**Single-lever kitchen mixer tap with swivel spout**

**Who and why**
- For owners of traditional kitchens who want a classic polished chrome look and one-handed control.
- Sold through kitchen fitters. 20,000 a year.

**In use**
- Outlet at least 180 mm above the deck and 190 mm from the spout's turning axis, to fill tall pots.
- Spout swings at least 120°, to serve two bowls.
- At least 7.5 l/min at 3 bar.
- Lever force at its tip: 15 N at most. Any setting stays when the hand lets go.
- Saves energy and water: opened without thinking, the tap gives cold only, and the hand feels a point near half flow.
- The fitter can limit the hot setting with the water on.
- Valve parts that wear can be changed from above the deck.

**Room**
- Height above the deck: 400 mm at most, for a shelf above.
- Base at most 70 mm across, for narrow ledges.
- A wall may stand 45 mm behind the hole's centre. With the spout over the sink, nothing may need more room there.
- Mass with hoses: 2.4 kg at most.

**Fits**
- Deck hole 35 mm; decks 1 to 40 mm thick.
- Stop valves with G3/8 threads, up to 300 mm below the deck.
- Outlet takes standard M24x1 aerators (EN 246).

**Loads and environment**
- Tight at 6 bar; the body stands surges of 10 bar. Water from 5 to 80 °C.
- 6 N·m at the lever's stops, as in EN 817.
- 50 N hung on the outlet.
- Daily splashing and household cleaners.
- Metals that touch the water: lead-free and resistant to dezincification.

**Cost**
- €45 to make, packed, for a shop price near €180.

# The design

**Where the valve goes**

Three loads size this tap: 50 N on an outlet far from its axis, 6 N·m at the lever's stops, and water at 6 bar with surges to 10. The ledge, the wall behind it and the 35 mm hole decide the layout.

The common layout puts the valve upright on top of the body, and the spout turns round it. Round a 28 mm cartridge and its nut the swivel seals would be about 40 mm across. O-ring friction torque grows with the square of the diameter, so it would be some five times that of a 17 mm swivel. I put the valve in a housing on the side of a conical body instead, and let the spout turn on top.

The side housing rises at 15°. When the lever is fully open, its hub dips to about 27 mm above the deck. With a level housing that would be about 12 mm, too little to wipe under.

The lever stands upright for cold and turns 90° forward to hot. A lever that turned 45° each way from upright would swing its tip 105 × sin 45° = 74 mm behind the hole's centre, and the wall may be at 45. Starting from upright also means that a plain pull gives cold only.

**A long arm on a small swivel**

I choose a reach of 220 mm and an outlet 202 mm above the deck. The spout bends down with a 92 mm radius, which puts its level run at 319.5 mm and the top finial at 352. A turned ball makes the corner on the column and gives the traditional look.

The column could be bored from 22 mm bar. Its 135 mm would start as about 436 g of brass, against 76 g for tube with a 1 mm wall. The cost target settles that: stock tube for column and spout, with turned collars brazed on.

The 50 N load gives 50 × 0.22 = 11 N·m at the column. The upper collar's spigot, 13.9 mm outside and 10 inside, is the weakest section at 11,000 / 193 mm³ = 57 MPa. The spout tube sees 43 MPa where it leaves its collar. Softened by brazing, the collar's silicon brass still yields at about 200 MPa and the tube at about 75, so both hold.

The swivel hub's spigot runs in two acetal bearings, 28.7 mm apart between their middles, so each takes 11,000 / 28.7 = 383 N. Brass never runs on brass. Two O-rings between the bearings seal the water and hold the angle by friction. Blocked at 6 bar, the water lifts the spigot with 0.6 × 227 mm² = 136 N. A screw from behind takes that thrust with a plain dog in a groove. The groove runs all the way round, so the swing has no stop.

**Inside the cartridge**

Two lapped alumina discs do the sealing and metering. I buy the discs, because lapping ceramics is a trade of its own, and make the plastics round them. Hot, cold and mixed water all pass through the cartridge's foot, so the body needs one flat seat.

The stem rocks on a 4 mm pin, 12.5° each way. Its tip is 9.5 mm from the pin, so the disc moves 2 × 9.5 × sin 12.5° = 4.1 mm. Silicone port seals press the discs together with an estimated 200 N, and that friction holds the setting without a spring.

For the half-flow point, two sprung rollers meet 45° ramps after 2.45 mm of the travel. I estimate 3 N more at the grip.

A limit ring sits on 24 splines of the stem holder, 15° apart. It lifts 2.8 mm, clears its 2.5 mm splines and stays captive under the retaining nut. With the handle off it can be reset while the nut still holds the cartridge against the water.

The lever rod is slim, 6 mm at its root. Pushed sideways at the grip's upper end, 100 mm from the housing's axis, 6 N·m is 60 N, and the rod sees 60 N × 88 mm / 21.2 mm³, about 250 MPa. Cold-drawn stainless 303, yielding at 500 MPa, carries that with room.

**Through a 35 mm hole**

Two hoses and one M8 stud screw into the body's foot, all centred 9.5 mm from the axis. The hoses' nipples are 35 and 55 mm long, so that their hexagons stand one below the other for the spanner. The stud reaches 60 mm below the deck's top. A 40 mm deck, the squeezed gasket and the 4 mm horseshoe plate use 45.7, which leaves 14.3 mm of thread for the nut. The base ring's O-ring has a 48 mm bore, 6.5 mm clear of the hole all round.

**Making 20,000 a year**

The body is die-cast in CC768S silicon brass round one sand core. A forging would need the mixed-water way drilled and plugged, and would keep almost 100 g of brass that the core removes, even with the spout's 17 mm bore run down through the chamber. The casting needs walls that feed well, 3.5 mm round the chamber, and stock on every seat and bore.

Rings, collars, hub pieces and grip are turned from CW724R silicon brass bar, with threads relieved at their shoulders. The spout is annealed C26130 tube, bent over a mandrel, with straight ends for the sockets. The cartridge's housing, bottom plate and stem holder are moulded in PPS-GF40 for hot water. The disc carrier is acetal, because it slides; the limit ring is PBT-GF30. The first three have their gates on flats, so that the scar stands clear of the bore round it. The swivel bush is turned from acetal tube, because mould draft would let the column rock.

Bought parts are discs, O-rings, thrust washer, pin, screws, stud, long nut, aerator insert and hoses.

**Putting it together**

The seven spout pieces are brazed, polished and plated as one; finials and aerator follow. In the cartridge, stem and pin go into the holder first, then washer, housing and limit ring over the stem, and from below springs, rollers, carrier, discs, seals and bottom plate. It goes into the body under its nut, followed by the dress ring, handle hub, grub screw and plug. The spout drops in with its bearings and O-rings, and the screw locks it. Base ring, hoses and stud follow from below. Gasket, plate and long nut go on at the sink.

**Against the brief**

- Outlet height and reach: met, 202 and 220 mm.
- Swing: met, a full circle.
- Flow: to be tested; I estimate 8.7 l/min at 3 bar.
- Lever force: to be tested; about 10 N estimated. Holding a setting goes with that test.
- Cold first: met by the layout. Half-flow feel: to be tested.
- Hot limit with the water on, valve service from above: met. The limit ring lifts 0.3 mm clear of its splines, and the cartridge comes out once the handle, dress ring and nut are off.
- Height and base: met, 352 and 62 mm.
- Wall: met; the rear finial reaches 32.5 mm back, and so does the lever's hub when open on hot.
- Mass: not shown yet. I estimate 2.39 kg with hoses, about 14 g under 2.4, which is too close for an estimate to settle. That counts all brass at 8.5 g/cm³, slightly more than the silicon brass weighs. The base ring is bored out from 38 to 44 mm over 8 mm of its height, which saves π/4 × (44² − 38²) × 8 = 3,090 mm³ of brass, or 26 g; without that, the same count would be about 12 g over. The 14 g also cover the 7 g that a brass limit ring would add. A whole tap must still be weighed; if it's over, the grip must be bored wider.
- Hole and decks: met, with the hoses' nuts fed through one after the other. A very thin deck may need a stiffener.
- Stop valves: met; the hoses end 380 mm below the deck.
- Aerator: met, M24x1.
- Tightness at 6 bar, surges, and heat to 80 °C: to be tested.
- 6 N·m at the stops: missed when hot, and still to be tested. Once set, the limit ring's two teeth are the only hot stop. I estimate 95 MPa beside them against a cold strength of 130, so the test must also be done warm. At 80 °C PBT-GF30 keeps some 60% of that, 78 MPa: the teeth would break, and the water could scald. The ring must be turned from brass bar, which yields above 200 MPa; its grip on the splines has to be worked out anew. The model still has the PBT-GF30 limit ring.
- 50 N on the outlet: met by calculation, 57 MPa at worst, in silicon brass that yields at about 200 when soft. I rate it for 63 N, which gives 72.
- Splashing and cleaners: to be tested on the nickel and chrome plating.
- Wetted metals: met by the choice of grades. The usual CC754S, CW617N and C260 cast, turn and bend well, but they aren't the lead-free, dezincification-resistant grades asked for. The silicon brasses CC768S and CW724R are, and so is C26130, which is C260 with a little arsenic. The hoses are ordered with ends of CW724R. Brazing heat can weaken the resistance, so a brazed spout must still be tested for it.
- Cost: not costed; the packed tap must be priced against the €45 before release. Stock tube, one core in the body and bought discs serve it; the silicon brass, with more copper in it than the usual grades, costs more and works against it.

One more weak spot: if the discs seize in mid-travel, the acetal carrier would yield at an estimated 3 to 4 N·m on the lever, below the 6 that the stops are meant for. This stays open: the carrier needs thicker jaws or a stronger material that still slides, worked out for 6 N·m with hot water.

design.py (build123d, millimetres) builds the pieces and their assembly, and ends with product, the parts list, where each made piece names the folder of its shop programs. Its other words: bodies: what moves as one, the first standing still; joins: how the copies of a body hold; joints: a tree, each at 0 in the pose drawn; holds_by: the pair that keeps a setting, or hand, or load; stops: copies that meet at the end of a range; loops: pins that close a linkage; followers: pushed along until they touch; springs: their two ends; order: each copy with the way it comes from, and how far; show: about six seconds of the product at work; stands: false if it is held, hung or bolted down; mounted: what a wall, door or bench holds; along: threaded on before the wire is fixed; yearly: how many are made in a year; spec: the ratings, loads, sizes and flows of such a product. Part 1 of 2:

FILE: design.py
"""Single-lever kitchen mixer with a swivel column. Heights are measured from the top of the deck."""
from math import cos, radians, sin, sqrt, tan

from build123d import *


# General
EDGE = 0.4                       # broken edges
LEAD_IN = 0.8
PLAY = 0.1                       # turned spigots, running or brazed
FINE = 0.05                      # what guides the spout, the lever and the discs
MOULD_PLAY, GATE_FLAT, ROOT_R = 0.3, 0.3, 0.5
DRAFT = 0.6
WATERWAY_D = 10
PITCH = {4: 0.7, 5: 0.8, 6: 1, 8: 1.25, 10: 1, 24: 1, 32: 1}    # by thread diameter; M10, M24 and M32 are fine
RUNOUT = 1.6                     # pitches: tapped past a screw's tip, drilled past the tap, and relieved before a shoulder

# Base ring
BASE_D, BASE_BEAD_H, BASE_STEP_D, BASE_H = 62, 6, 56, 12
BASE_BORE_D, BASE_SPIGOT_H = 38, 6
BASE_HOLLOW_D, BASE_HOLLOW_TOP = 44, 10          # bored wider below the spigot, to save 26 g
BASE_SEAL = 48, 2.5                              # O-ring, bore and cord; it stays on the deck with the tap 7 off the hole's centre
FOOT_SEAL, FOOT_SEAL_Z = (40, 1.5), 15.5         # O-ring on the spigot: it seals the ring to the body and keeps it on

# Body
CONE_D, CONE_TOP, SLEEVE_D = 51.5, 133, 24
SIDE_Z, SIDE_ANGLE, SIDE_D, SIDE_END, SIDE_BLEND = 44.5, 15, 42, 41.5, 2
BODY_WALL, RECESS_D, RECESS_TOP = 3.5, 43, 20
CHAMBER_Z, NECK_CORE_D = (68, 96), 14            # cored room for the mixed water
LEG_AT, LEG_D, ELBOW_S = (-10, -3.5), 10, -0.5   # cored way from the seat up to that room
SEAT_S, CARTRIDGE_BORE_D = 8.5, 28.2             # for a cartridge of 28
PORT_R, STUD_ANGLE, RISER_D = 9.5, 145, 7
HOSE_ANGLES = STUD_ANGLE + 135, STUD_ANGLE - 135    # cold, hot
HOSE_THREAD, HOSE_THREAD_L, HOSE_GLAND_D, HOSE_GLAND_L = 10, 7, 11, 4    # M10x1 hose ports
STUD_THREAD, STUD_IN, STUD_L = 8, 10, 90

# Swivel
COLLAR_Z, COLLAR_H, BEAD_D, BEAD_H, BEAD_R = 140.5, 27.5, 28, 3.5, 0.8
SOCKET_D, BUSH_SEAT_D, SPIGOT_D, SPIGOT_L = 17, 16.9, 16.7, 38.5    # the spigot runs in two plastic bearings, clear of the brass
BUSH_D, BUSH_L, BUSH_FLANGE_D, BUSH_FLANGE_T = 19, 9, 23.5, 0.8
SLIDE_DROP, SLIDE_ROOT_D, SLIDE_H, SLIDE_GAP = 34, 15, 5, 1.5    # split ring at the spigot's end
KEEPER_DROP, KEEPER_GROOVE_D, KEEPER_GROOVE_W, KEEPER_SEAT = 17, 12.8, 3.8, 12.4    # a screw seats tight in the back, its plain dog in a groove
KEEPER_THREAD, KEEPER_L, KEEPER_HEAD_D, KEEPER_HEAD_H, DOG_D, DOG_L = 5, 3, 6.5, 2.7, 3.5, 2.5    # DIN 922
SWIVEL_SEAL, SWIVEL_SEAL_DROPS = (14, 1.8), (23.5, 28)    # O-rings
BODY_TOP = COLLAR_Z - BUSH_FLANGE_T
BUSH_BORE_DROP = BUSH_FLANGE_T + BUSH_L + 0.7
RELIEF_D, RELIEF_DROP = 18, KEEPER_DROP + 3      # the O-rings pass the screw hole untouched

# Column and spout
COLUMN_D, SPOUT_D, TUBE_WALL, TUBE_LAP = 22, 18, 1, 12    # wall and lap
BALL_Z, BALL_D, BALL_FOOT, BALL_FRONT, BALL_FLAT = 319.5, 36, 13, 14, 16    # flats, from the centre
BALL_SOCKET_D, BALL_SOCKET_L, BALL_LAP, BALL_OVERRUN = 14, 6, 5.5, 2.5
UPPER_COLLAR_Z = BALL_Z - BALL_FOOT - COLLAR_H
COLUMN_Z = COLLAR_Z + COLLAR_H - TUBE_LAP
COLUMN_L = UPPER_COLLAR_Z + TUBE_LAP - COLUMN_Z
FINIAL_FOOT_D, FINIAL_NECK_D, FINIAL_NECK_H, FINIAL_D = 16, 18.5, 9, 22
FINIAL_CAP_D, FINIAL_TIP_D, FINIAL_H = 15.5, 12, 16.5
FINIAL_THREAD, FINIAL_STUD_L = 5, 6.5
SPOUT_BEAD_D, SPOUT_BEAD_L, SPOUT_WAIST_D, SPOUT_RING_D, SPOUT_RING_L, SPOUT_COLLAR_L = 23.5, 6, 20.5, 22, 4, 19.5
REACH, BEND_R = 220, 92
SPOUT_X = BALL_FRONT + SPOUT_COLLAR_L - TUBE_LAP

# Outlet
OUTLET_Z, RING_D, RING_H, RING_NECK_D, RING_NECK_H = 202, 31.5, 3.5, (26.5, 25), 2
HOLDER_FOOT_D, HOLDER_D, HOLDER_SHOULDER_D, HOLDER_NECK_D, HOLDER_COVE_R = 25.5, 28.5, 24, (20, 18.8), 1.5
HOLDER_LEVELS = 2, 15.5, 18.5                    # widest place, shoulder, top
AERATOR_THREAD, AERATOR_THREAD_L, OUTLET_THREAD_L, WASHER_SEAT = 24, 5.6, 5, 6    # M24x1 outlet to EN 246
INSERT_D, INSERT_COLLAR_D, INSERT_H, INSERT_COLLAR_H = 20, 21, 9, 2.5    # standard M24 insert
WASHER_D, WASHER_BORE_D, WASHER_T, SPOUT_STOP = 21, 15, 2.5, 11
HOLDER_Z = OUTLET_Z + RING_H + RING_NECK_H
WASHER_Z = HOLDER_Z + WASHER_SEAT - 0.8 * WASHER_T    # squeezed by a fifth

# Cartridge: z from the seat, +x the way the lever stands for cold, +y for hot. All of it
TILT, TURN = 25, 90
INLET_D, INLET_R, INLET_ANGLES = 5, 6.5, (5, 85)
RETURN_D, RETURN_R = 7, 3.5
SEAL_LIP, SEAL_GROOVE_W, SEAL_GROOVE_H, SEAL_W, SEAL_H, DISC_FLOAT = 0.8, 1.8, 2.2, 1.2, 2.65, 0.3
NIB_D = 2.1                                      # nibs wedge the seals in their grooves
PLATE_D, PLATE_T, PEG_HOLE_D, PEG_HOLE_L, PEG_R, PEG_L = 25.4, 5, 4, 2.5, 10.3, 2
POCKET_R, POCKET_W, POCKET_H, POCKET_ARC, POCKET_STARTS = 9.3, 1.6, 3.5, 30, (137, 283)    # core out the plate's thick places
BARB_Z, BARB_OUT, BARB_W, BARB_H = 2.9, 0.55, 3.6, 2
WINDOW_Z, WINDOW_H = BARB_Z - 0.3, BARB_H + 0.5    # out of the tap the plate backs off, and the seal hardly loads the snaps
SLIT_X, SLIT_W, SLIT_L, KEY_H = 4.5, 2, 13, 4.5    # slits free the housing's two snap arms, and take the plate's keys
FIXED_D, MOVING_D, DISC_T, NOTCH_W, NOTCH_DEPTH, LUG_H = 25, 21, 2.5, 4, 1.8, 2
OPENING_W, LAND, BRIDGE = 6.6, 1.3, 1.2          # shut, the lapped faces overlap by LAND on both sides of the kidney ports
PORT_DEPTH, PORT_CORNER_R = 1.5, 0.6             # kidneys and well from above, inlets from below
CARRIER_D, CARRIER_T, CARRIER_SEAL, MIXING_H = 20.6, 3.3, (13, 1.5), 1.2
RAIL_L, RAIL_W, RAIL_H, JAW_T, JAW_H, JAW_ROOT_R, TIP_FLOOR = 14, 1.4, 2, (2.4, 1.6), 3, 1, 2.7    # two jaws take the stem's tip
FLANGE_D, FLANGE_T, JOURNAL_D, JOURNAL_PLAY, STOP_R, STOP_ARC = 24.9, 3, 17, 0.15, 10.6, 30
THRUST_BORE_D, THRUST_D, THRUST_T = 18, 21, 0.5    # PTFE washer between the holder's flange and the housing
SPLINES, SPLINE_D, SPLINE_H = 24, (15.4, 16.6), 2.5
LIMIT_D, LIMIT_T, LIMIT_TOOTH_H = 23, 3.5, 3     # once set, the limit ring's two teeth are the lever's only hot stop
TAB_Y, TAB_W, TAB_T, TAB_H, SPLINE_GRIP = 9.2, 5, 1.6, 6, 0.1    # the limit ring grips the splines' tips, and is lifted by two tabs through the nut
HOUSING_D, HOUSING_WALL, SHOULDER_Z, NECK_D, NECK_TOP = 28, 1.2, 19.5, 22, 28.5
PIVOT_Z, PIN_D, PIN_L = 24.5, 4, 16
STEM_SQUARE, STEM_CORNER_R, STEM_L, STEM_HEEL, STEM_ARM, TIP_D, TIP_NECK_R, TIP_CUT = 8, 1.5, 29, 5.5, 9.5, 5, 1.5, 1.4
DIMPLE_D, DIMPLE_HOLE_D = 3.4, 1.5               # for the grub screw's cone, on both sides
ROLLER_D, ROLLER_L, ROLLER_Y = 3, 2.5, 6.35      # two sprung rollers must climb the carrier's ramps past half flow: 3 N more at the grip
HALF_FLOW, RAMP_H, RAMP_ANGLE, TRACK_L = 2.45, 0.6, 45, 5.2    # HALF_FLOW: the disc's travel from shut
SPRING_D, SPRING_WIRE, SPRING_COILS, SPRING_L, SPRING_FREE = 2.5, 0.45, 7, 5.5, 6.8
FIXED_Z = PLATE_T + DISC_FLOAT                   # the fixed disc floats on its seal
MOVING_Z = FIXED_Z + DISC_T
CARRIER_Z = MOVING_Z + DISC_T
FLANGE_Z = CARRIER_Z + CARRIER_T
LEAN = TILT / 2
STROKE = 2 * STEM_ARM * sin(radians(LEAN))
OPENING_L = OPENING_W + STROKE
KIDNEY_R = OPENING_W / 2 + LAND, (MOVING_D - STROKE) / 2 - LAND
ROOF_Z = FLANGE_Z + FLANGE_T + THRUST_T
SPRING_Z = FLANGE_Z - RAMP_H + ROLLER_D
NECK_X = sqrt((TIP_D / 2 + TIP_NECK_R) ** 2 - (STEM_ARM - STEM_HEEL - TIP_NECK_R) ** 2)    # centre of the stem's neck radius
TIP_TANGENT = Vector(0, -STEM_ARM) + Vector(NECK_X, STEM_ARM - STEM_HEEL - TIP_NECK_R).normalized() * TIP_D / 2
KEY_ANGLES = [TURN / 2 + turn for turn in (0, 120, 240)]    # notches of the fixed disc; pegs under the last two
STOP_START = -(TURN + STOP_ARC) / 2              # where the limit ring's tooth begins, and the housing's notch for it

# Retaining nut and dress ring, hidden by the hub
NUT_THREAD, NUT_THREAD_L, NUT_HEX, NUT_H, NUT_BORE_D = 32, 17, 24, 20.5, 21.4
DOME_R, DOME_MOUTH_D, DOME_THREAD_L = 22.7, 25, 4
LIMIT_LIFT = SPLINE_H + MOULD_PLAY               # the limit ring lifts off its splines, and stays captive under the nut
NUT_RECESS_D, NUT_RECESS_H = NECK_D + 2, NECK_TOP + LIMIT_T + LIMIT_LIFT - SHOULDER_Z
PIVOT_S = SEAT_S + PIVOT_Z

# Handle hub: z from the pivot
HUB_LIP, HUB_LIP_H, HUB_WAIST_D, HUB_WAIST, HUB_FLANGE_D, HUB_FLANGE = 11.5, 2.5, 35, 27.5, 41, (30, 33.5)
HUB_CAP_D, HUB_TIP_D, HUB_TOP = 31, 20, 41.5     # the far end
HUB_HOLLOW_R = DOME_R + 0.5
BOSS_D, BOSS_MOUTH, MOAT_W, MOAT_FLOOR = 13.5, 17.5, 5, 21.7    # a boss reaches down the stem, and the dress ring's rim swings in the moat round it
HUB_SOCKET, SOCKET_FLOOR = STEM_SQUARE + FINE, STEM_L + 0.2
GRUB_AT, GRUB_THREAD, GRUB_L, GRUB_TIP_D = 26, 4, 6, 0.4    # ISO 4027
PLUG_AT, PLUG_HEAD_D, PLUG_HEAD_H, PLUG_CROWN = 23.2, 7.5, 0.6, 1
PLUG_D, PLUG_L, PLUG_SEAL, PLUG_SEAL_Z = 6.2, 2.8, (4.5, 1), 0.6    # an O-ring holds the plug in
GRUB_TOP = (STEM_SQUARE - DIMPLE_D + GRUB_TIP_D) / 2 + GRUB_L
PLUG_R = (SIDE_D - (SIDE_D - HUB_WAIST_D) * (PLUG_AT - HUB_LIP - HUB_LIP_H) / (HUB_WAIST - HUB_LIP - HUB_LIP_H)) / 2

# Lever
LEVER_Y, ROD_Z, GRIP_Z = 63.5, 74, 100
ROD_FOOT_D, ROD_FOOT_H, ROD_D, ROD_TOP_D, ROD_RING_D, ROD_RING_H, ROD_COVE_R = 7.5, 3, 6, 7, 14.5, 3, 5
GRIP_D, GRIP_TOP_D, GRIP_L, CAP_D, CAP_H, CAP_CROWN = 14, 18, 65, 14.5, 3.5, 2
ROD_THREAD, ROD_THREAD_L, GRIP_THREAD, GRIP_THREAD_L, CAP_THREAD, CAP_THREAD_L, GRIP_HOLLOW = 6, 8.5, 6, 9, 10, 12, 50
ROD_SUNK = 4                                     # the foot sits in a socket, which takes the bending

DECK_T = 3                                       # a sink's ledge with a hole of 35; the stud takes decks to 40
SHOE_D, SHOE_T, GASKET_T, SHOE_GAP, SHOE_THROAT, SHOE_HOLE_D = 54, 4, 2, 27, 0.2, 8.6
LONG_NUT_HEX, LONG_NUT_H = 13, 24
HOSE_D, HOSE_BORE_D, HOSE_L, HOSE_SPLAY, HOSE_SEAL = 10, 6, 400, 10, (8, 1.5)
NIPPLE_LS, NIPPLE_D, NIPPLE_HEX, NIPPLE_HEX_H = (35, 55), 9, 11, 4    # the hexagons stand below the base ring, one below the other, for a spanner
FERRULE_D, FERRULE_L, HOSE_COLLAR_D, HOSE_COLLAR_H = 12, 14, 12.8, 2
SUPPLY_THREAD, SUPPLY_HEX, SUPPLY_NUT_H = 16.66, 19, 13    # G3/8 nut

UP = (Align.CENTER, Align.CENTER, Align.MIN)
CUT = Mode.SUBTRACT
SIDE = Plane((0, 0, SIDE_Z), x_dir=(0, -sin(radians(SIDE_ANGLE)), cos(radians(SIDE_ANGLE))),
             z_dir=(0, cos(radians(SIDE_ANGLE)), sin(radians(SIDE_ANGLE)))).location
SEAT = SIDE * Pos(0, 0, SEAT_S)
PIVOT = SEAT * Pos(0, 0, PIVOT_Z)
STEM_IN_HUB = Rot(0, LEAN, 0)
GRUB_IN_HUB = STEM_IN_HUB * Pos(0, 0, GRUB_AT) * Rot(0, 90, 0)
ROD_IN_HUB = PIVOT.inverse() * Pos(0, LEVER_Y, ROD_Z - ROD_SUNK)
PLUG_IN_HUB = Pos(PLUG_R, 0, PLUG_AT) * Rot(0, 90 - SIDE_ANGLE, 0) * Pos(0, 0, -PLUG_L)    # upright, and so square to the hub's cone
KEEPER = Pos(-KEEPER_SEAT, 0, COLLAR_Z - KEEPER_DROP) * Rot(0, -90, 0)


def polar(r, angle):
    return r * cos(radians(angle)), r * sin(radians(angle))


HOSE_PORTS = [polar(PORT_R, angle) for angle in HOSE_ANGLES]
STUD_PORT = polar(PORT_R, STUD_ANGLE)
INLETS = [polar(INLET_R, angle) for angle in INLET_ANGLES]
RETURN = polar(RETURN_R, TURN / 2 + 180)
PORTS = [*[(inlet, INLET_D, angle) for inlet, angle in zip(INLETS, INLET_ANGLES)], (RETURN, RETURN_D, TURN / 2 + 180)]
PEGS = [polar(PEG_R, angle) for angle in KEY_ANGLES[1:]]
INLET_ENDS = [SEAT * Pos(*inlet, (y - (SEAT * Pos(*inlet)).position.Y) / cos(radians(SIDE_ANGLE)))
              for inlet, (_, y) in zip(INLETS, HOSE_PORTS)]    # where each inlet meets its riser
INLET_DEPTHS = [round(1 - (SEAT.inverse() * end).position.Z, 1) for end in INLET_ENDS]


def barrel(d, z0, z1, top_d=None, mode=Mode.ADD):
    """A cylinder, or a cone that ends at top_d, on the z axis."""
    with Locations((0, 0, z0)):
        if top_d is None:
            Cylinder(d / 2, z1 - z0, align=UP, mode=mode)
        else:
            Cone(d / 2, top_d / 2, z1 - z0, align=UP, mode=mode)


def drafted(d, z0, z1, mode=Mode.ADD):
    """A moulded barrel that narrows upward."""
    barrel(d, z0, z1, d - 2 * (z1 - z0) * tan(radians(DRAFT)), mode)


def rims(*places):
    """The circular edges at (diameter, z) places."""
    return [edge for edge in edges().filter_by(GeomType.CIRCLE) for d, z in places
            if abs(2 * edge.radius - d) < 0.01 and (edge.arc_center - Vector(0, 0, z)).length < 0.01]


def drilled(d, depth):
    """A blind hole down from the current place, with the drill's point."""
    barrel(d, -depth, 0, mode=CUT)
    barrel(0, -depth - d / 2 / tan(radians(70)), -depth, d, CUT)


def lead_in(d, z):
    """A 30 degree cone that guides an O-ring or a piece down into a bore."""
    barrel(d, z - LEAD_IN, z, d + 2 * LEAD_IN * tan(radians(30)), CUT)


def tap_depths(d, screw_in):
    """How deep the thread and the tap drill go for a screw that enters so far."""
    return screw_in + RUNOUT * PITCH[d], screw_in + 2 * RUNOUT * PITCH[d]


def tapped(d, screw_in):
    """A blind tapped hole down from the current place."""
    thread, drill = tap_depths(d, screw_in)
    barrel(d, -thread, 0, mode=CUT)
    drilled(d - PITCH[d], drill)


def threaded_end(d, shoulder, tip):
    """A male thread from a shoulder to its tip, with relief and chamfer."""
    relief = shoulder + RUNOUT * PITCH[d] * (1 if tip > shoulder else -1)
    barrel(d - 1.3 * PITCH[d], *sorted((shoulder, relief)))
    barrel(d, *sorted((relief, tip)))
    chamfer(rims((d, tip)), 0.7 * PITCH[d])


def dome(d, z, height):
    """A spherical crown on a circle of d at z."""
    with BuildSketch(Plane.XZ) as crown:
        with BuildLine():
            Polyline((0, z + height), (0, z), (d / 2, z))
            TangentArc((0, z + height), (d / 2, z), tangent=(1, 0))
        make_face()
    revolve(crown.sketch, Axis.Z)


def sectors(r0, r1, arc, start, z0, z1, mode=Mode.ADD):
    """Two opposite ring sectors that begin at the angle start."""
    with BuildSketch(Plane.XZ) as section:
        with Locations((r0, z0)):
            Rectangle(r1 - r0, z1 - z0, align=Align.MIN)
    for turn in (start, start + 180):
        revolve(section.sketch.rotate(Axis.Z, turn), Axis.Z, arc, mode=mode)


def gate_flat(x, z):
    """A drafted flat that starts at x and z, so that the gate's scar stands clear of the bore round it."""
    with Locations(Pos(x, 0, z) * Rot(0, 0, 0 if x > 0 else 180) * Rot(0, -DRAFT, 0)):
        Box(HOUSING_D, HOUSING_D, 2 * HOUSING_D, align=(Align.MIN, Align.CENTER, Align.CENTER), mode=CUT)


def gland(cord):
    """Depth and width of the groove that squeezes an O-ring by a fifth."""
    return round(0.8 * cord, 1), round(1.35 * cord, 1)


def groove(root_d, z, width):
    """A groove round the outside, with its middle at z."""
    with BuildSketch(Plane.XZ) as section:
        with Locations((root_d / 2, z)):
            Rectangle(root_d, width, align=(Align.MIN, Align.CENTER))
    revolve(section.sketch, Axis.Z, mode=CUT)


def cone_d(z):
    return CONE_D - (CONE_D - SLEEVE_D) * (z - BASE_H) / (CONE_TOP - BASE_H)


def make_casting_skin():
    """Cone and side housing, solid."""
    with BuildPart() as skin:
        barrel(CONE_D, BASE_H, CONE_TOP, SLEEVE_D)
        barrel(SLEEVE_D, CONE_TOP, BODY_TOP)
        with Locations(SIDE):
            barrel(SIDE_D, 0, SIDE_END)
        fillet([e for e in skin.edges() if e.geom_type not in (GeomType.CIRCLE, GeomType.LINE)], SIDE_BLEND)
    return skin.part


def make_chamber():
    """The cored way of the mixed water, from the seat to the swivel."""
    floor, roof = CHAMBER_Z
    floor_d, roof_d = [cone_d(z) - 2 * BODY_WALL for z in CHAMBER_Z]
    elbow = (SIDE * Pos(*RETURN, ELBOW_S)).position
    foot = Vector(*LEG_AT, elbow.Z)
    with BuildPart() as chamber:
        barrel(floor_d, floor, roof, roof_d)
        barrel(roof_d, roof, COLLAR_Z - SPIGOT_L, NECK_CORE_D)
        fillet(rims((floor_d, floor), (roof_d, roof)), 3)
        with Locations(foot):
            barrel(LEG_D, 0, floor - foot.Z + 4)
            Sphere(LEG_D / 2)
        with Locations(Plane(elbow, z_dir=foot - elbow)):
            barrel(RETURN_D - 1, 0, (foot - elbow).length)
        with Locations(SIDE * Pos(*RETURN, ELBOW_S)):
            barrel(RETURN_D, -RETURN_D / 2, SEAT_S - ELBOW_S + 2)
    return chamber.part

def make_body():
    skin, chamber = make_casting_skin(), make_chamber()
    nut_in = SIDE_END - SEAT_S - SHOULDER_Z
    with BuildPart() as body:
        add(skin)
        add(chamber, mode=CUT)
        barrel(RECESS_D, BASE_H, RECESS_TOP, mode=CUT)
        barrel(SOCKET_D, CHAMBER_Z[1], BODY_TOP, mode=CUT)
        barrel(BUSH_D, COLLAR_Z - BUSH_BORE_DROP, BODY_TOP, mode=CUT)
        barrel(RELIEF_D, COLLAR_Z - RELIEF_DROP, BODY_TOP, mode=CUT)
        lead_in(SOCKET_D, COLLAR_Z - RELIEF_DROP)
        with Locations(KEEPER):
            barrel(KEEPER_THREAD, -KEEPER_SEAT, 0, mode=CUT)
            barrel(KEEPER_HEAD_D + 0.5, 0, KEEPER_HEAD_H, mode=CUT)
        with Locations(Pos(0, 0, BASE_H) * Rot(180, 0, 0)):
            lead_in(RECESS_D, 0)
        with Locations(SIDE):
            thread, drill = tap_depths(NUT_THREAD, nut_in)
            barrel(CARTRIDGE_BORE_D, SEAT_S, SIDE_END, mode=CUT)
            barrel(NUT_THREAD - PITCH[NUT_THREAD], SIDE_END - drill, SIDE_END, mode=CUT)
            barrel(NUT_THREAD, SIDE_END - thread, SIDE_END, mode=CUT)
            lead_in(CARTRIDGE_BORE_D, SIDE_END - drill)
        with Locations(*[SEAT * Pos(*peg) for peg in PEGS]):
            drilled(PEG_HOLE_D, PEG_HOLE_L)
        for inlet, depth, port, end in zip(INLETS, INLET_DEPTHS, HOSE_PORTS, INLET_ENDS):
            with Locations(SEAT * Pos(*inlet)):
                drilled(INLET_D, depth)
            with Locations(Pos(*port, RECESS_TOP) * Rot(180, 0, 0)):
                drilled(RISER_D, end.position.Z + INLET_D / 2 - RECESS_TOP)
                barrel(HOSE_GLAND_D, -HOSE_GLAND_L, 0, mode=CUT)
                lead_in(HOSE_GLAND_D, 0)
                tapped(HOSE_THREAD, HOSE_GLAND_L + HOSE_THREAD_L)
        with Locations(Pos(*STUD_PORT, RECESS_TOP) * Rot(180, 0, 0)):
            tapped(STUD_THREAD, STUD_IN)
    return body.part

def make_base_ring():
    bore, cord = BASE_SEAL
    depth, width = gland(FOOT_SEAL[1])
    with BuildPart() as ring:
        barrel(BASE_D, 0, BASE_BEAD_H)
        fillet(rims((BASE_D, 0), (BASE_D, BASE_BEAD_H)), BASE_BEAD_H / 2 - 0.2)
        barrel(BASE_STEP_D, BASE_BEAD_H, BASE_H)
        barrel(RECESS_D - PLAY, BASE_H, BASE_H + BASE_SPIGOT_H)
        groove(RECESS_D - 2 * depth, FOOT_SEAL_Z, width)
        barrel(BASE_BORE_D, 0, BASE_H + BASE_SPIGOT_H, mode=CUT)
        barrel(BASE_HOLLOW_D, 0, BASE_HOLLOW_TOP, mode=CUT)
        barrel(bore + 2 * cord - 0.4, 0, gland(cord)[0], mode=CUT)    # grips the O-ring by its rim
        fillet(rims((BASE_STEP_D, BASE_H)), BEAD_R)
        chamfer(rims((RECESS_D - PLAY, BASE_H + BASE_SPIGOT_H)), EDGE)
    return ring.part


def beaded_sleeve():
    barrel(SLEEVE_D, 0, COLLAR_H)
    for z in (0, COLLAR_H - BEAD_H):
        barrel(BEAD_D, z, z + BEAD_H)
        fillet(rims((BEAD_D, z), (BEAD_D, z + BEAD_H)), BEAD_R)


def make_swivel_hub():
    depth, width = gland(SWIVEL_SEAL[1])
    with BuildPart() as hub:
        beaded_sleeve()
        barrel(SPIGOT_D, -SPIGOT_L, 0)
        barrel(BUSH_SEAT_D, -BUSH_BORE_DROP, 0)
        barrel(SPIGOT_D, -BUSH_BORE_DROP - LEAD_IN, -BUSH_BORE_DROP, BUSH_SEAT_D)
        groove(KEEPER_GROOVE_D, -KEEPER_DROP, KEEPER_GROOVE_W)
        for drop in SWIVEL_SEAL_DROPS:
            groove(SOCKET_D - 2 * depth, -drop, width)
        groove(SLIDE_ROOT_D, -SLIDE_DROP, SLIDE_H + MOULD_PLAY)
        barrel(WATERWAY_D, -SPIGOT_L, COLLAR_H, mode=CUT)
        barrel(COLUMN_D + PLAY, COLLAR_H - TUBE_LAP, COLLAR_H, mode=CUT)
        chamfer(rims((SPIGOT_D, -SPIGOT_L)), 2 * EDGE)
    return hub.part


def make_swivel_bush():
    with BuildPart() as bush:
        barrel(BUSH_FLANGE_D, -BUSH_FLANGE_T, 0)
        barrel(BUSH_D - FINE, 0, BUSH_L)
        barrel(BUSH_SEAT_D + FINE, -BUSH_FLANGE_T, BUSH_L, mode=CUT)
        chamfer(rims((BUSH_D - FINE, BUSH_L)), EDGE)
    return bush.part


def make_slide_ring():    # split, so that it springs into its groove and only its wall sets the play
    with BuildPart() as ring:
        with BuildSketch():
            Circle((SOCKET_D - FINE) / 2)
            Circle(SLIDE_ROOT_D / 2, mode=CUT)
            Rectangle(SOCKET_D, SLIDE_GAP, align=(Align.MIN, Align.CENTER), mode=CUT)
        extrude(amount=SLIDE_H / 2, both=True)
        gate_flat(GATE_FLAT / 2 - (SOCKET_D - FINE) / 2, 0)
    return ring.part


def make_column():
    with BuildPart() as column:
        barrel(COLUMN_D, 0, COLUMN_L)
        barrel(COLUMN_D - 2 * TUBE_WALL, 0, COLUMN_L, mode=CUT)
    return column.part


def make_upper_collar():
    with BuildPart() as collar:
        beaded_sleeve()
        barrel(BALL_SOCKET_D - PLAY, COLLAR_H, COLLAR_H + BALL_LAP)
        barrel(WATERWAY_D, 0, COLLAR_H + BALL_LAP, mode=CUT)
        barrel(COLUMN_D + PLAY, 0, TUBE_LAP, mode=CUT)
        chamfer(rims((BALL_SOCKET_D - PLAY, COLLAR_H + BALL_LAP)), EDGE)
    return collar.part


def make_ball():
    with BuildPart() as ball:
        Sphere(BALL_D / 2)
        for turn, flat in ((Rot(180, 0, 0), BALL_FOOT), (Rot(0, 90, 0), BALL_FRONT)):
            with Locations(turn * Pos(0, 0, flat)):
                barrel(BALL_D, 0, BALL_D, mode=CUT)
                barrel(BALL_SOCKET_D, -BALL_SOCKET_L, 0, mode=CUT)
                drilled(WATERWAY_D, flat + BALL_OVERRUN)
        for turn in (Rot(0, 0, 0), Rot(0, -90, 0)):
            with Locations(turn * Pos(0, 0, BALL_FLAT)):
                barrel(BALL_D, 0, BALL_D, mode=CUT)
                tapped(FINIAL_THREAD, FINIAL_STUD_L)
    return ball.part


def make_finial():
    ring_top = FINIAL_NECK_H + BEAD_H
    with BuildPart() as finial:
        barrel(FINIAL_FOOT_D, 0, FINIAL_NECK_H, FINIAL_NECK_D)
        barrel(FINIAL_D, FINIAL_NECK_H, ring_top)
        barrel(FINIAL_CAP_D, ring_top, FINIAL_H, FINIAL_TIP_D)
        fillet(rims((FINIAL_TIP_D, FINIAL_H)), 2)
        fillet(rims((FINIAL_D, FINIAL_NECK_H), (FINIAL_D, ring_top)), BEAD_R)
        threaded_end(FINIAL_THREAD, 0, -FINIAL_STUD_L)
    return finial.part


def make_spout_collar():
    ring = SPOUT_COLLAR_L - SPOUT_RING_L
    with BuildPart() as collar:
        with BuildSketch(Plane.XZ):
            with BuildLine():
                Polyline((SPOUT_RING_D / 2, ring), (SPOUT_RING_D / 2, SPOUT_COLLAR_L), (0, SPOUT_COLLAR_L), (0, 0),
                         (SPOUT_BEAD_D / 2, 0), (SPOUT_BEAD_D / 2, SPOUT_BEAD_L), (SPOUT_WAIST_D / 2, SPOUT_BEAD_L))
                TangentArc((SPOUT_WAIST_D / 2, SPOUT_BEAD_L), (SPOUT_RING_D / 2, ring), tangent=(0, 1))
            make_face()
        revolve(axis=Axis.Z)
        fillet(rims((SPOUT_BEAD_D, 0), (SPOUT_BEAD_D, SPOUT_BEAD_L)), 1.2)
        fillet(rims((SPOUT_RING_D, SPOUT_COLLAR_L)), BEAD_R)
        barrel(BALL_SOCKET_D - PLAY, -BALL_LAP, 0)
        barrel(WATERWAY_D, -BALL_LAP, SPOUT_COLLAR_L, mode=CUT)
        barrel(SPOUT_D + PLAY, SPOUT_COLLAR_L - TUBE_LAP, SPOUT_COLLAR_L, mode=CUT)
        chamfer(rims((BALL_SOCKET_D - PLAY, -BALL_LAP)), EDGE)
    return collar.part


SPOUT_RUN, SPOUT_DROP = REACH - SPOUT_X, BALL_Z - HOLDER_Z - SPOUT_STOP


def make_spout():
    with BuildPart() as spout:
        with BuildLine(Plane.XZ):
            FilletPolyline((0, 0), (SPOUT_RUN, 0), (SPOUT_RUN, -SPOUT_DROP), radius=BEND_R)
        with BuildSketch(Plane.YZ):
            Circle(SPOUT_D / 2)
            Circle(SPOUT_D / 2 - TUBE_WALL, mode=CUT)
        sweep()
    return spout.part


def make_outlet_holder():
    widest, shoulder, top = HOLDER_LEVELS
    with BuildPart() as holder:
        barrel(HOLDER_FOOT_D, 0, widest, HOLDER_D)
        barrel(HOLDER_D, widest, shoulder, HOLDER_SHOULDER_D)
        barrel(HOLDER_NECK_D[0], shoulder, top, HOLDER_NECK_D[1])
        fillet(rims((HOLDER_D, widest), (HOLDER_SHOULDER_D, shoulder)), BEAD_R)
        fillet(rims((HOLDER_NECK_D[0], shoulder)), HOLDER_COVE_R)
        barrel(AERATOR_THREAD, 0, OUTLET_THREAD_L, mode=CUT)
        barrel(AERATOR_THREAD + 2 * PLAY, OUTLET_THREAD_L, WASHER_SEAT, mode=CUT)    # the thread's relief
        barrel(WASHER_BORE_D, 0, top, mode=CUT)
        barrel(SPOUT_D + PLAY, SPOUT_STOP, top, mode=CUT)
    return holder.part


def make_aerator_ring():
    shoulder = RING_H + RING_NECK_H
    with BuildPart() as ring:
        barrel(RING_D, 0, RING_H)
        barrel(RING_NECK_D[0], RING_H, shoulder, RING_NECK_D[1])
        fillet(rims((RING_D, 0), (RING_D, RING_H)), EDGE)
        threaded_end(AERATOR_THREAD, shoulder, shoulder + AERATOR_THREAD_L)
        barrel(INSERT_D, 0, RING_D, mode=CUT)
        barrel(INSERT_COLLAR_D, WASHER_Z - INSERT_COLLAR_H - OUTLET_Z, RING_D, mode=CUT)
    return ring.part


def make_aerator_insert():    # its jets, air slots and screens are drawn as plain holes
    with BuildPart() as insert:
        barrel(INSERT_D - PLAY, -INSERT_H, 0)
        barrel(INSERT_COLLAR_D - PLAY, -INSERT_COLLAR_H, 0)
        for r, count in ((0, 1), (2.8, 6), (5.6, 12)):
            with PolarLocations(r, count):
                barrel(2.4, -INSERT_H, 0, mode=CUT)
    return insert.part


def make_sleeve(bore_d, d, height):
    """A washer, or the room that a coil spring takes."""
    with BuildPart() as sleeve:
        barrel(d, 0, height)
        barrel(bore_d, 0, height, mode=CUT)
    return sleeve.part


def make_aerator_washer():
    return make_sleeve(WASHER_BORE_D, WASHER_D, WASHER_T)


def make_half_flow_spring():
    return make_sleeve(SPRING_D - 2 * SPRING_WIRE, SPRING_D, SPRING_L)


def trefoil(width):
    """A band of that width round the three ports."""
    with BuildSketch() as band:
        Circle(RETURN_D / 2)
        for at, d, _ in PORTS:
            with Locations(at):
                Circle(d / 2 + SEAL_LIP + (SEAL_GROOVE_W + width) / 2)
        fillet(band.vertices().sort_by_distance((0, 0))[:3], 1)
        for at, d, _ in PORTS:
            with Locations(at):
                Circle(d / 2 + SEAL_LIP + (SEAL_GROOVE_W - width) / 2, mode=CUT)
    return band.sketch


def make_port_seal():    # 70 Shore A, squeezed by a sixth: it presses the discs together with about 200 N
    with BuildPart() as seal:
        with BuildSketch():
            add(trefoil(SEAL_W))
            for at, d, angle in PORTS:
                with Locations(at):
                    with PolarLocations((d + SEAL_GROOVE_W) / 2 + SEAL_LIP, 2, angle - 45, 180):
                        Circle(NIB_D / 2)
        extrude(amount=SEAL_H)
    return seal.part


def make_bottom_plate():
    channel = trefoil(SEAL_GROOVE_W)
    with BuildPart() as plate:
        barrel(PLATE_D, 0, PLATE_T)
        for angle in KEY_ANGLES:
            with BuildSketch(Plane.XY.offset(PLATE_T)):
                with PolarLocations(FIXED_D / 2 - NOTCH_DEPTH + FINE, 1, angle):
                    Rectangle(NOTCH_W, NOTCH_W - 2 * FINE, align=(Align.MIN, Align.CENTER))
                Circle(PLATE_D / 2 - GATE_FLAT - PLAY, mode=Mode.INTERSECT)
            extrude(amount=LUG_H)
        gate_flat(2 * GATE_FLAT - PLATE_D / 2, BARB_Z)
        for angle in (90, 270):
            with BuildSketch(Plane.XZ.rotated((0, 0, angle))):
                Polygon((PLATE_D / 2 - 1, BARB_Z), (PLATE_D / 2 + BARB_OUT, BARB_Z), (PLATE_D / 2 + BARB_OUT, BARB_Z + 0.5),
                        (PLATE_D / 2 - 0.3, BARB_Z + BARB_H), (PLATE_D / 2 - 1, BARB_Z + BARB_H), align=None)
            extrude(amount=BARB_W / 2, both=True)
        with BuildSketch():
            with GridLocations(2 * SLIT_X, 0, 2, 1):
                Rectangle(SLIT_W - 2 * PLAY, HOUSING_D)
            Circle(HOUSING_D / 2 - PLAY, mode=Mode.INTERSECT)
        extrude(amount=KEY_H)
        with Locations(*PEGS):
            barrel(PEG_HOLE_D - MOULD_PLAY, LEAD_IN - PEG_L, 0)
            barrel(PEG_HOLE_D - MOULD_PLAY - LEAD_IN, -PEG_L, LEAD_IN - PEG_L, PEG_HOLE_D - MOULD_PLAY)
        with BuildSketch(Plane.XY.offset(PLATE_T)):
            for start in POCKET_STARTS:
                SlotArc(Edge.make_circle(POCKET_R, start_angle=start, end_angle=start + POCKET_ARC), POCKET_W)
        extrude(amount=-POCKET_H, mode=CUT)
        for z in (0, FIXED_Z - SEAL_GROOVE_H):
            extrude(Pos(0, 0, z) * channel, SEAL_GROOVE_H, mode=CUT)
        with Locations(*INLETS):
            Hole(INLET_D / 2)
        with Locations(RETURN):
            Hole(RETURN_D / 2)
    return plate.part


def make_fixed_disc():
    inner, outer = KIDNEY_R
    tail = OPENING_W / 2 + MOULD_PLAY
    with BuildSketch() as land:    # what the shut opening sweeps from cold to hot, with its overlap
        with Locations((inner, inner)):
            RectangleRounded(FIXED_D, FIXED_D, inner, align=Align.MAX)
    with BuildPart() as disc:
        with BuildSketch():
            Circle(FIXED_D / 2)
            with PolarLocations(FIXED_D / 2, len(KEY_ANGLES), KEY_ANGLES[0]):
                Rectangle(2 * NOTCH_DEPTH, NOTCH_W, mode=CUT)
            with Locations(RETURN):
                Circle(RETURN_D / 2, mode=CUT)
        extrude(amount=DISC_T)
        with BuildSketch(Plane.XY.offset(DISC_T)) as kidneys:
            with Locations((-tail, -tail)):
                Rectangle(FIXED_D, FIXED_D, align=Align.MIN)
            Circle(outer, mode=Mode.INTERSECT)
            add(land.sketch, mode=CUT)
            Rectangle(FIXED_D, BRIDGE, rotation=TURN / 2, mode=CUT)
            fillet([v for v in kidneys.vertices() if min(abs(v.X), abs(v.Y)) > PLAY], PORT_CORNER_R)
            Circle(OPENING_W / 2)
        extrude(amount=-PORT_DEPTH, mode=CUT)
        with BuildSketch():
            with Locations(*INLETS):
                Circle(INLET_D / 2 + SEAL_LIP)
            add(land.sketch, mode=CUT)
        extrude(amount=PORT_DEPTH, mode=CUT)
    return disc.part


def make_moving_disc():
    with BuildPart() as disc:
        with BuildSketch():
            Circle(MOVING_D / 2)
            with PolarLocations(MOVING_D / 2, 2, 90):
                Rectangle(2 * NOTCH_DEPTH, NOTCH_W, mode=CUT)
            SlotOverall(OPENING_L, OPENING_W, mode=CUT)
        extrude(amount=DISC_T)
    return disc.part

def make_disc_carrier():
    bore, cord = CARRIER_SEAL
    depth, width = gland(cord)
    jaw = (TIP_D + FINE) / 2
    ramp_foot = STROKE / 2 - HALF_FLOW - ROLLER_D / 2 * tan(radians(RAMP_ANGLE / 2))
    ramp_top = ramp_foot - RAMP_H / tan(radians(RAMP_ANGLE))
    with BuildPart() as carrier:
        barrel(CARRIER_D, 0, CARRIER_T)
        with BuildSketch():
            with PolarLocations(MOVING_D / 2 - NOTCH_DEPTH + FINE, 2, 90):
                Rectangle(NOTCH_W, NOTCH_W - 2 * FINE, align=(Align.MIN, Align.CENTER))
            Circle(CARRIER_D / 2, mode=Mode.INTERSECT)
        extrude(amount=-LUG_H)
        with BuildSketch():
            Circle((bore + cord + width) / 2)
            Circle((bore + cord - width) / 2, mode=CUT)
        extrude(amount=depth, mode=CUT)
        with BuildSketch():
            SlotOverall(OPENING_L, OPENING_W)
        extrude(amount=MIXING_H, mode=CUT)
        with BuildSketch(Plane.XY.offset(CARRIER_T)):
            with GridLocations(0, (STEM_SQUARE - RAIL_W) / 2, 1, 3):    # the outer two guide; all three brace the jaws
                SlotOverall(RAIL_L, RAIL_W)
        extrude(amount=RAIL_H)
        with BuildSketch(Plane.XZ * Pos(0, CARRIER_T)):
            Polygon((-jaw - JAW_T[0], 0), (jaw + JAW_T[0], 0), (jaw + JAW_T[1], JAW_H), (-jaw - JAW_T[1], JAW_H), align=None)
        extrude(amount=STEM_SQUARE / 2, both=True)
        with BuildSketch(Plane.XZ * Pos(0, TIP_FLOOR)):
            RectangleRounded(2 * jaw, CARRIER_D, JAW_ROOT_R, align=(Align.CENTER, Align.MIN))
        extrude(amount=STEM_SQUARE / 2 + MOULD_PLAY, both=True, mode=CUT)
        for y in (ROLLER_Y, -ROLLER_Y):
            with BuildSketch(Plane.XZ.offset(y) * Pos(0, CARRIER_T)):
                Polygon((ramp_top, 0), (ramp_foot, -RAMP_H), (ramp_top + TRACK_L, -RAMP_H), (ramp_top + TRACK_L, 0), align=None)
            extrude(amount=ROLLER_L / 2 + MOULD_PLAY, both=True, mode=CUT)
    return carrier.part


def splines(z, grip=0):
    """The holder's star of splines; grip makes it that much shallower at tips and roots."""
    root, tip = SPLINE_D
    with BuildSketch(Plane.XY.offset(z)) as star:
        Polygon(*[polar((tip - grip if k % 2 else root + grip) / 2, 180 * k / SPLINES) for k in range(2 * SPLINES)], align=None)
    return star.sketch


def make_stem_holder():
    top, slot_w = NECK_TOP + SPLINE_H, STEM_SQUARE + 2 * FINE
    slot = [(FLANGE_Z, TIP_D + 2 * JAW_T[0] + STROKE + 1.4)]
    for z in (PIVOT_Z - STEM_HEEL + 1, PIVOT_Z, top):    # the slot's ends stop the stem, above and below its pin
        slot.append((z, STEM_SQUARE / cos(radians(LEAN)) + 2 * abs(z - PIVOT_Z) * tan(radians(LEAN))))
    with BuildPart() as holder:
        barrel(FLANGE_D, FLANGE_Z, FLANGE_Z + FLANGE_T)
        gate_flat(FLANGE_D / 2 - GATE_FLAT, FLANGE_Z)
        sectors(JOURNAL_D / 2, FLANGE_D, TURN + STOP_ARC, 90 + STOP_START, FLANGE_Z, FLANGE_Z + FLANGE_T, CUT)
        drafted(2 * (STOP_R - MOULD_PLAY), FLANGE_Z, FLANGE_Z + FLANGE_T)
        drafted(JOURNAL_D, FLANGE_Z + FLANGE_T, NECK_TOP)
        fillet(rims((JOURNAL_D, FLANGE_Z + FLANGE_T)), ROOT_R)
        extrude(splines(NECK_TOP), SPLINE_H, taper=DRAFT)
        for z, length in slot:
            with BuildSketch(Plane.XY.offset(z)):
                RectangleRounded(length, slot_w + 2 * abs(z - PIVOT_Z) * tan(radians(DRAFT)), RAIL_W / 2)
        loft(ruled=True, mode=CUT)
        with BuildSketch(Plane.XY.offset(FLANGE_Z)):
            RectangleRounded(RAIL_L + STROKE + 0.6, slot_w + PLAY, RAIL_W / 2)
        extrude(amount=RAIL_H + 0.2, mode=CUT)
        with Locations((0, ROLLER_Y, FLANGE_Z), (0, -ROLLER_Y, FLANGE_Z)):
            Box(ROLLER_D + PLAY, ROLLER_L + MOULD_PLAY + FINE, ROLLER_D, align=UP, mode=CUT)
            barrel(SPRING_D + MOULD_PLAY, 0, SPRING_Z + SPRING_L - FLANGE_Z, mode=CUT)
        with Locations(Plane.XZ * Pos(0, PIVOT_Z)):
            Hole((PIN_D + FINE) / 2, JOURNAL_D)
    return holder.part


def make_half_flow_insert():
    with BuildPart() as insert:
        barrel(ROLLER_D, -ROLLER_L / 2, ROLLER_L / 2)
    return insert.part

def make_stem():    # its round tip bears on the carrier's jaws across their whole width
    with BuildPart() as stem:
        barrel(STEM_SQUARE + 3, -STEM_ARM - TIP_CUT, STEM_L)
        chamfer(rims((STEM_SQUARE + 3, STEM_L)), 1.9)
        with BuildSketch():
            RectangleRounded(STEM_SQUARE, STEM_SQUARE, STEM_CORNER_R)
        extrude(amount=STEM_L, both=True, mode=Mode.INTERSECT)
        with BuildSketch(Plane.XZ):
            with BuildLine():
                neck = TangentArc((NECK_X, -STEM_HEEL), TIP_TANGENT, tangent=(-1, 0))
                tip = TangentArc(TIP_TANGENT, (0, -STEM_ARM - TIP_D / 2), tangent=neck % 1)
                Polyline(tip @ 1, (STEM_SQUARE, -STEM_ARM - TIP_D / 2), (STEM_SQUARE, -STEM_HEEL), neck @ 0)
            make_face()
            mirror(about=Plane.YZ)
        extrude(amount=STEM_SQUARE, both=True, mode=CUT)
        with Locations(Plane.XZ):
            Hole(PIN_D / 2)
        with Locations(*[Pos(0, 0, GRUB_AT) * Rot(0, turn, 0) * Pos(0, 0, STEM_SQUARE / 2) for turn in (90, -90)]):
            CounterSinkHole(DIMPLE_HOLE_D / 2, DIMPLE_D / 2, STEM_SQUARE, 90)
    return stem.part


def make_cartridge_housing():
    with BuildPart() as housing:
        drafted(HOUSING_D, 0, SHOULDER_Z)
        gate_flat(HOUSING_D / 2 - GATE_FLAT, 0)
        drafted(NECK_D, SHOULDER_Z, NECK_TOP)
        drafted(HOUSING_D - 2 * HOUSING_WALL, 0, ROOF_Z, CUT)
        drafted(JOURNAL_D + JOURNAL_PLAY, ROOF_Z, NECK_TOP, CUT)
        fillet(rims((NECK_D, SHOULDER_Z), (JOURNAL_D + JOURNAL_PLAY, ROOF_Z)), ROOT_R)
        sectors(STOP_R, HOUSING_D / 2 - 1, STOP_ARC, (180 + TURN - STOP_ARC) / 2, FLANGE_Z + MOULD_PLAY, ROOF_Z)
        sectors(JOURNAL_D / 2 - 1, NECK_D, TURN + STOP_ARC, STOP_START, NECK_TOP - LIMIT_TOOTH_H - 0.2, NECK_TOP, CUT)
        with Locations((0, 0, WINDOW_Z)):
            with PolarLocations(HOUSING_D / 2, 2, 90):
                Box(4 * HOUSING_WALL, BARB_W + 2 * PLAY, WINDOW_H, align=UP, mode=CUT)
        with GridLocations(2 * SLIT_X, 0, 2, 1):
            Box(SLIT_W, HOUSING_D, SLIT_L, align=UP, mode=CUT)
    return housing.part


def make_limit_ring():    # drawn at its widest; with the handle off, each spline toward hot takes 15 degrees off the turn
    with BuildPart() as ring:
        barrel(LIMIT_D, 0, LIMIT_T)
        extrude(splines(0, SPLINE_GRIP), LIMIT_T, taper=DRAFT, mode=CUT)
        sectors((JOURNAL_D + MOULD_PLAY) / 2, LIMIT_D / 2, STOP_ARC, STOP_START, -LIMIT_TOOTH_H, 0)
        with BuildSketch(Plane.XY.offset(LIMIT_T)):
            with GridLocations(0, 2 * TAB_Y, 1, 2):
                Rectangle(TAB_W, TAB_T)
        extrude(amount=TAB_H, taper=DRAFT)
    return ring.part


def make_retaining_nut():
    with BuildPart() as nut:
        barrel(NUT_THREAD, 0, NUT_THREAD_L)
        chamfer(rims((NUT_THREAD, 0), (NUT_THREAD, NUT_THREAD_L)), 0.7)
        with BuildSketch(Plane.XY.offset(NUT_THREAD_L)):
            RegularPolygon(NUT_HEX / 2, 6, major_radius=False)
        extrude(amount=NUT_H - NUT_THREAD_L)
        barrel(NUT_BORE_D, 0, NUT_H, mode=CUT)
        barrel(NUT_RECESS_D, 0, NUT_RECESS_H, mode=CUT)    # clears the housing's neck and the limit ring
    return nut.part


def make_dress_ring():
    foot = SIDE_END - PIVOT_S
    thread, relief = foot + DOME_THREAD_L, foot + DOME_THREAD_L + RUNOUT
    top = sqrt(DOME_R ** 2 - (DOME_MOUTH_D / 2 + 0.5) ** 2)
    core_d = NUT_THREAD - PITCH[NUT_THREAD]
    with BuildPart() as ring:
        Sphere(DOME_R)
        barrel(2 * SIDE_D, foot, top, mode=Mode.INTERSECT)
        barrel(NUT_THREAD, foot, thread, mode=CUT)
        barrel(core_d, thread, relief, mode=CUT)
        barrel(core_d, relief, top - 0.6, DOME_MOUTH_D, CUT)
        barrel(DOME_MOUTH_D, foot, top, mode=CUT)
    return ring.part


def make_hub_blank():
    """The handle hub's outside."""
    flange, flange_top = HUB_FLANGE
    with BuildPart() as hub:
        barrel(SIDE_D, HUB_LIP, HUB_LIP + HUB_LIP_H)
        barrel(SIDE_D, HUB_LIP + HUB_LIP_H, HUB_WAIST, HUB_WAIST_D)
        barrel(HUB_WAIST_D, HUB_WAIST, flange, HUB_FLANGE_D - 2)
        barrel(HUB_FLANGE_D, flange, flange_top)
        barrel(HUB_CAP_D, flange_top, HUB_TOP, HUB_TIP_D)
        fillet(rims((HUB_WAIST_D, HUB_WAIST), (HUB_TIP_D, HUB_TOP), (SIDE_D, HUB_LIP + HUB_LIP_H)), 2)
        fillet(rims((HUB_FLANGE_D, flange), (HUB_FLANGE_D, flange_top)), BEAD_R)
        fillet(rims((SIDE_D, HUB_LIP)), EDGE)
    return hub.part


def make_handle_hub():
    blank = make_hub_blank()
    with BuildPart() as hub:
        add(blank)
        with Locations(STEM_IN_HUB):
            Sphere(HUB_HOLLOW_R, mode=CUT)
            barrel(BOSS_D + 2 * MOAT_W, MOAT_FLOOR, HUB_HOLLOW_R + 1)
            barrel(BOSS_D + 2 * MOAT_W, 0, MOAT_FLOOR, mode=CUT)
            barrel(BOSS_D, BOSS_MOUTH, MOAT_FLOOR)
        with BuildSketch(Plane(STEM_IN_HUB)):
            RectangleRounded(HUB_SOCKET, HUB_SOCKET, STEM_CORNER_R)
        extrude(amount=SOCKET_FLOOR, mode=CUT)
        with Locations(GRUB_IN_HUB):
            barrel(GRUB_THREAD, 0, SIDE_D / 2, mode=CUT)
        with Locations(PLUG_IN_HUB):
            barrel(PLUG_D, 0, PLUG_L + 1, mode=CUT)
            lead_in(PLUG_D, PLUG_L + FINE)
        with Locations(ROD_IN_HUB):
            barrel(ROD_FOOT_D, 0, SIDE_D / 2, mode=CUT)
            tapped(ROD_THREAD, ROD_THREAD_L)
    return hub.part


def make_plug():
    depth, width = gland(PLUG_SEAL[1])
    with BuildPart() as plug:
        barrel(PLUG_D - PLAY, 0, PLUG_SEAL_Z)
        barrel(PLUG_D - 2 * depth, PLUG_SEAL_Z, PLUG_SEAL_Z + width)
        barrel(PLUG_D - PLAY, PLUG_SEAL_Z + width, PLUG_L + PLAY)
        barrel(PLUG_HEAD_D, PLUG_L + PLAY, PLUG_L + PLUG_HEAD_H)    # a blade under the head lifts it out
        dome(PLUG_HEAD_D, PLUG_L + PLUG_HEAD_H, PLUG_CROWN)
    return plug.part


def make_lever_rod():
    top = GRIP_Z - ROD_Z
    ring, foot_r = top - ROD_RING_H, (ROD_FOOT_D - PLAY / 2) / 2
    with BuildPart() as rod:
        with BuildSketch(Plane.XZ):
            with BuildLine():
                Polyline((ROD_RING_D / 2, ring), (ROD_RING_D / 2, top), (0, top), (0, -ROD_SUNK), (foot_r, -ROD_SUNK),
                         (foot_r, ROD_FOOT_H / 3), (ROD_D / 2, ROD_FOOT_H), (ROD_TOP_D / 2, ring - ROD_COVE_R))
                RadiusArc((ROD_TOP_D / 2, ring - ROD_COVE_R), (ROD_RING_D / 2, ring), ROD_COVE_R + 0.5)
            make_face()
        revolve(axis=Axis.Z)
        fillet(rims((ROD_RING_D, ring), (ROD_RING_D, top)), EDGE)
        threaded_end(ROD_THREAD, -ROD_SUNK, -ROD_SUNK - ROD_THREAD_L)
        threaded_end(GRIP_THREAD, top, top + GRIP_THREAD_L)
    return rod.part


def make_grip():
    with BuildPart() as grip:
        barrel(GRIP_D, 0, GRIP_L, GRIP_TOP_D)
        fillet(rims((GRIP_TOP_D, GRIP_L)), 1.5)
        fillet(rims((GRIP_D, 0)), EDGE)
        barrel(GRIP_THREAD, 0, GRIP_L, mode=CUT)
        with Locations((0, 0, GRIP_L)):
            drilled(CAP_THREAD - PITCH[CAP_THREAD], GRIP_HOLLOW)
            tapped(CAP_THREAD, CAP_THREAD_L)
    return grip.part


def make_end_cap():
    with BuildPart() as cap:
        barrel(CAP_D, 0, CAP_H)
        dome(CAP_D, CAP_H, CAP_CROWN)
        fillet(rims((CAP_D, CAP_H)), 1.5)
        fillet(rims((CAP_D, 0)), BEAD_R)
        threaded_end(CAP_THREAD, 0, -CAP_THREAD_L)
    return cap.part


def horseshoe(thickness):
    """Open toward +x for the hoses, with the stud's hole behind."""
    with BuildPart() as shoe:
        with BuildSketch() as outline:
            Circle(SHOE_D / 2)
            with Locations((SHOE_THROAT, 0)):
                RectangleRounded(SHOE_D, SHOE_GAP, 6, align=(Align.MIN, Align.CENTER), mode=CUT)
            fillet(outline.vertices().group_by(Axis.X)[-1], 2)
            with Locations((-PORT_R, 0)):
                Circle(SHOE_HOLE_D / 2, mode=CUT)
        extrude(amount=thickness)
    return shoe.part


def make_horseshoe_plate():
    return horseshoe(SHOE_T)


def make_deck_gasket():
    return horseshoe(GASKET_T)


def make_hose(nipple):    # liner, braid, brass ends and swivel nut are one solid
    """Bought: M10x1 nipple that seats at z = 0, ferrules, and a G3/8 nut."""
    depth, width = gland(HOSE_SEAL[1])
    top, end = HOSE_GLAND_L + HOSE_THREAD_L, SUPPLY_NUT_H - HOSE_L
    foot = top - nipple
    with BuildPart() as hose:
        with BuildLine(Plane.XZ):
            FilletPolyline((0, foot), (0, -STUD_L), (HOSE_SPLAY, end + 2 * FERRULE_L), (HOSE_SPLAY, end), radius=100)
        with BuildSketch(Plane.XY.offset(foot)):
            Circle(HOSE_D / 2)
            Circle(HOSE_BORE_D / 2, mode=CUT)
        sweep()
        barrel(FERRULE_D, foot - FERRULE_L, foot)
        with BuildSketch(Plane.XY.offset(foot)):
            RegularPolygon(NIPPLE_HEX / 2, 6, major_radius=False)
        extrude(amount=NIPPLE_HEX_H)
        barrel(NIPPLE_D, foot, 0)
        barrel(HOSE_COLLAR_D, -HOSE_COLLAR_H, 0)
        barrel(HOSE_GLAND_D - PLAY, 0, HOSE_GLAND_L - 0.3)
        groove(HOSE_GLAND_D - 2 * depth, HOSE_GLAND_L / 2, width)
        barrel(HOSE_THREAD, HOSE_GLAND_L - 0.3, top)
        barrel(HOSE_BORE_D, foot - FERRULE_L, top, mode=CUT)
        with BuildSketch(Plane((HOSE_SPLAY, 0, end))):
            RegularPolygon(SUPPLY_HEX / 2, 6, major_radius=False)
        extrude(amount=-SUPPLY_NUT_H)
        with Locations((HOSE_SPLAY, 0, end)):
            barrel(FERRULE_D, 0, FERRULE_L)
            barrel(HOSE_BORE_D, -SUPPLY_NUT_H, FERRULE_L, mode=CUT)
            barrel(SUPPLY_THREAD, -SUPPLY_NUT_H, -4, mode=CUT)
    return hose.part


def make_o_ring(bore, cord):
    with BuildPart() as ring:
        Torus((bore + cord) / 2, cord / 2)
    return ring.part


def make_rod(d, z0, z1, end):
    """A pin or threaded rod with chamfered ends."""
    with BuildPart() as rod:
        barrel(d, z0, z1)
        chamfer(rims((d, z0), (d, z1)), end)
    return rod.part
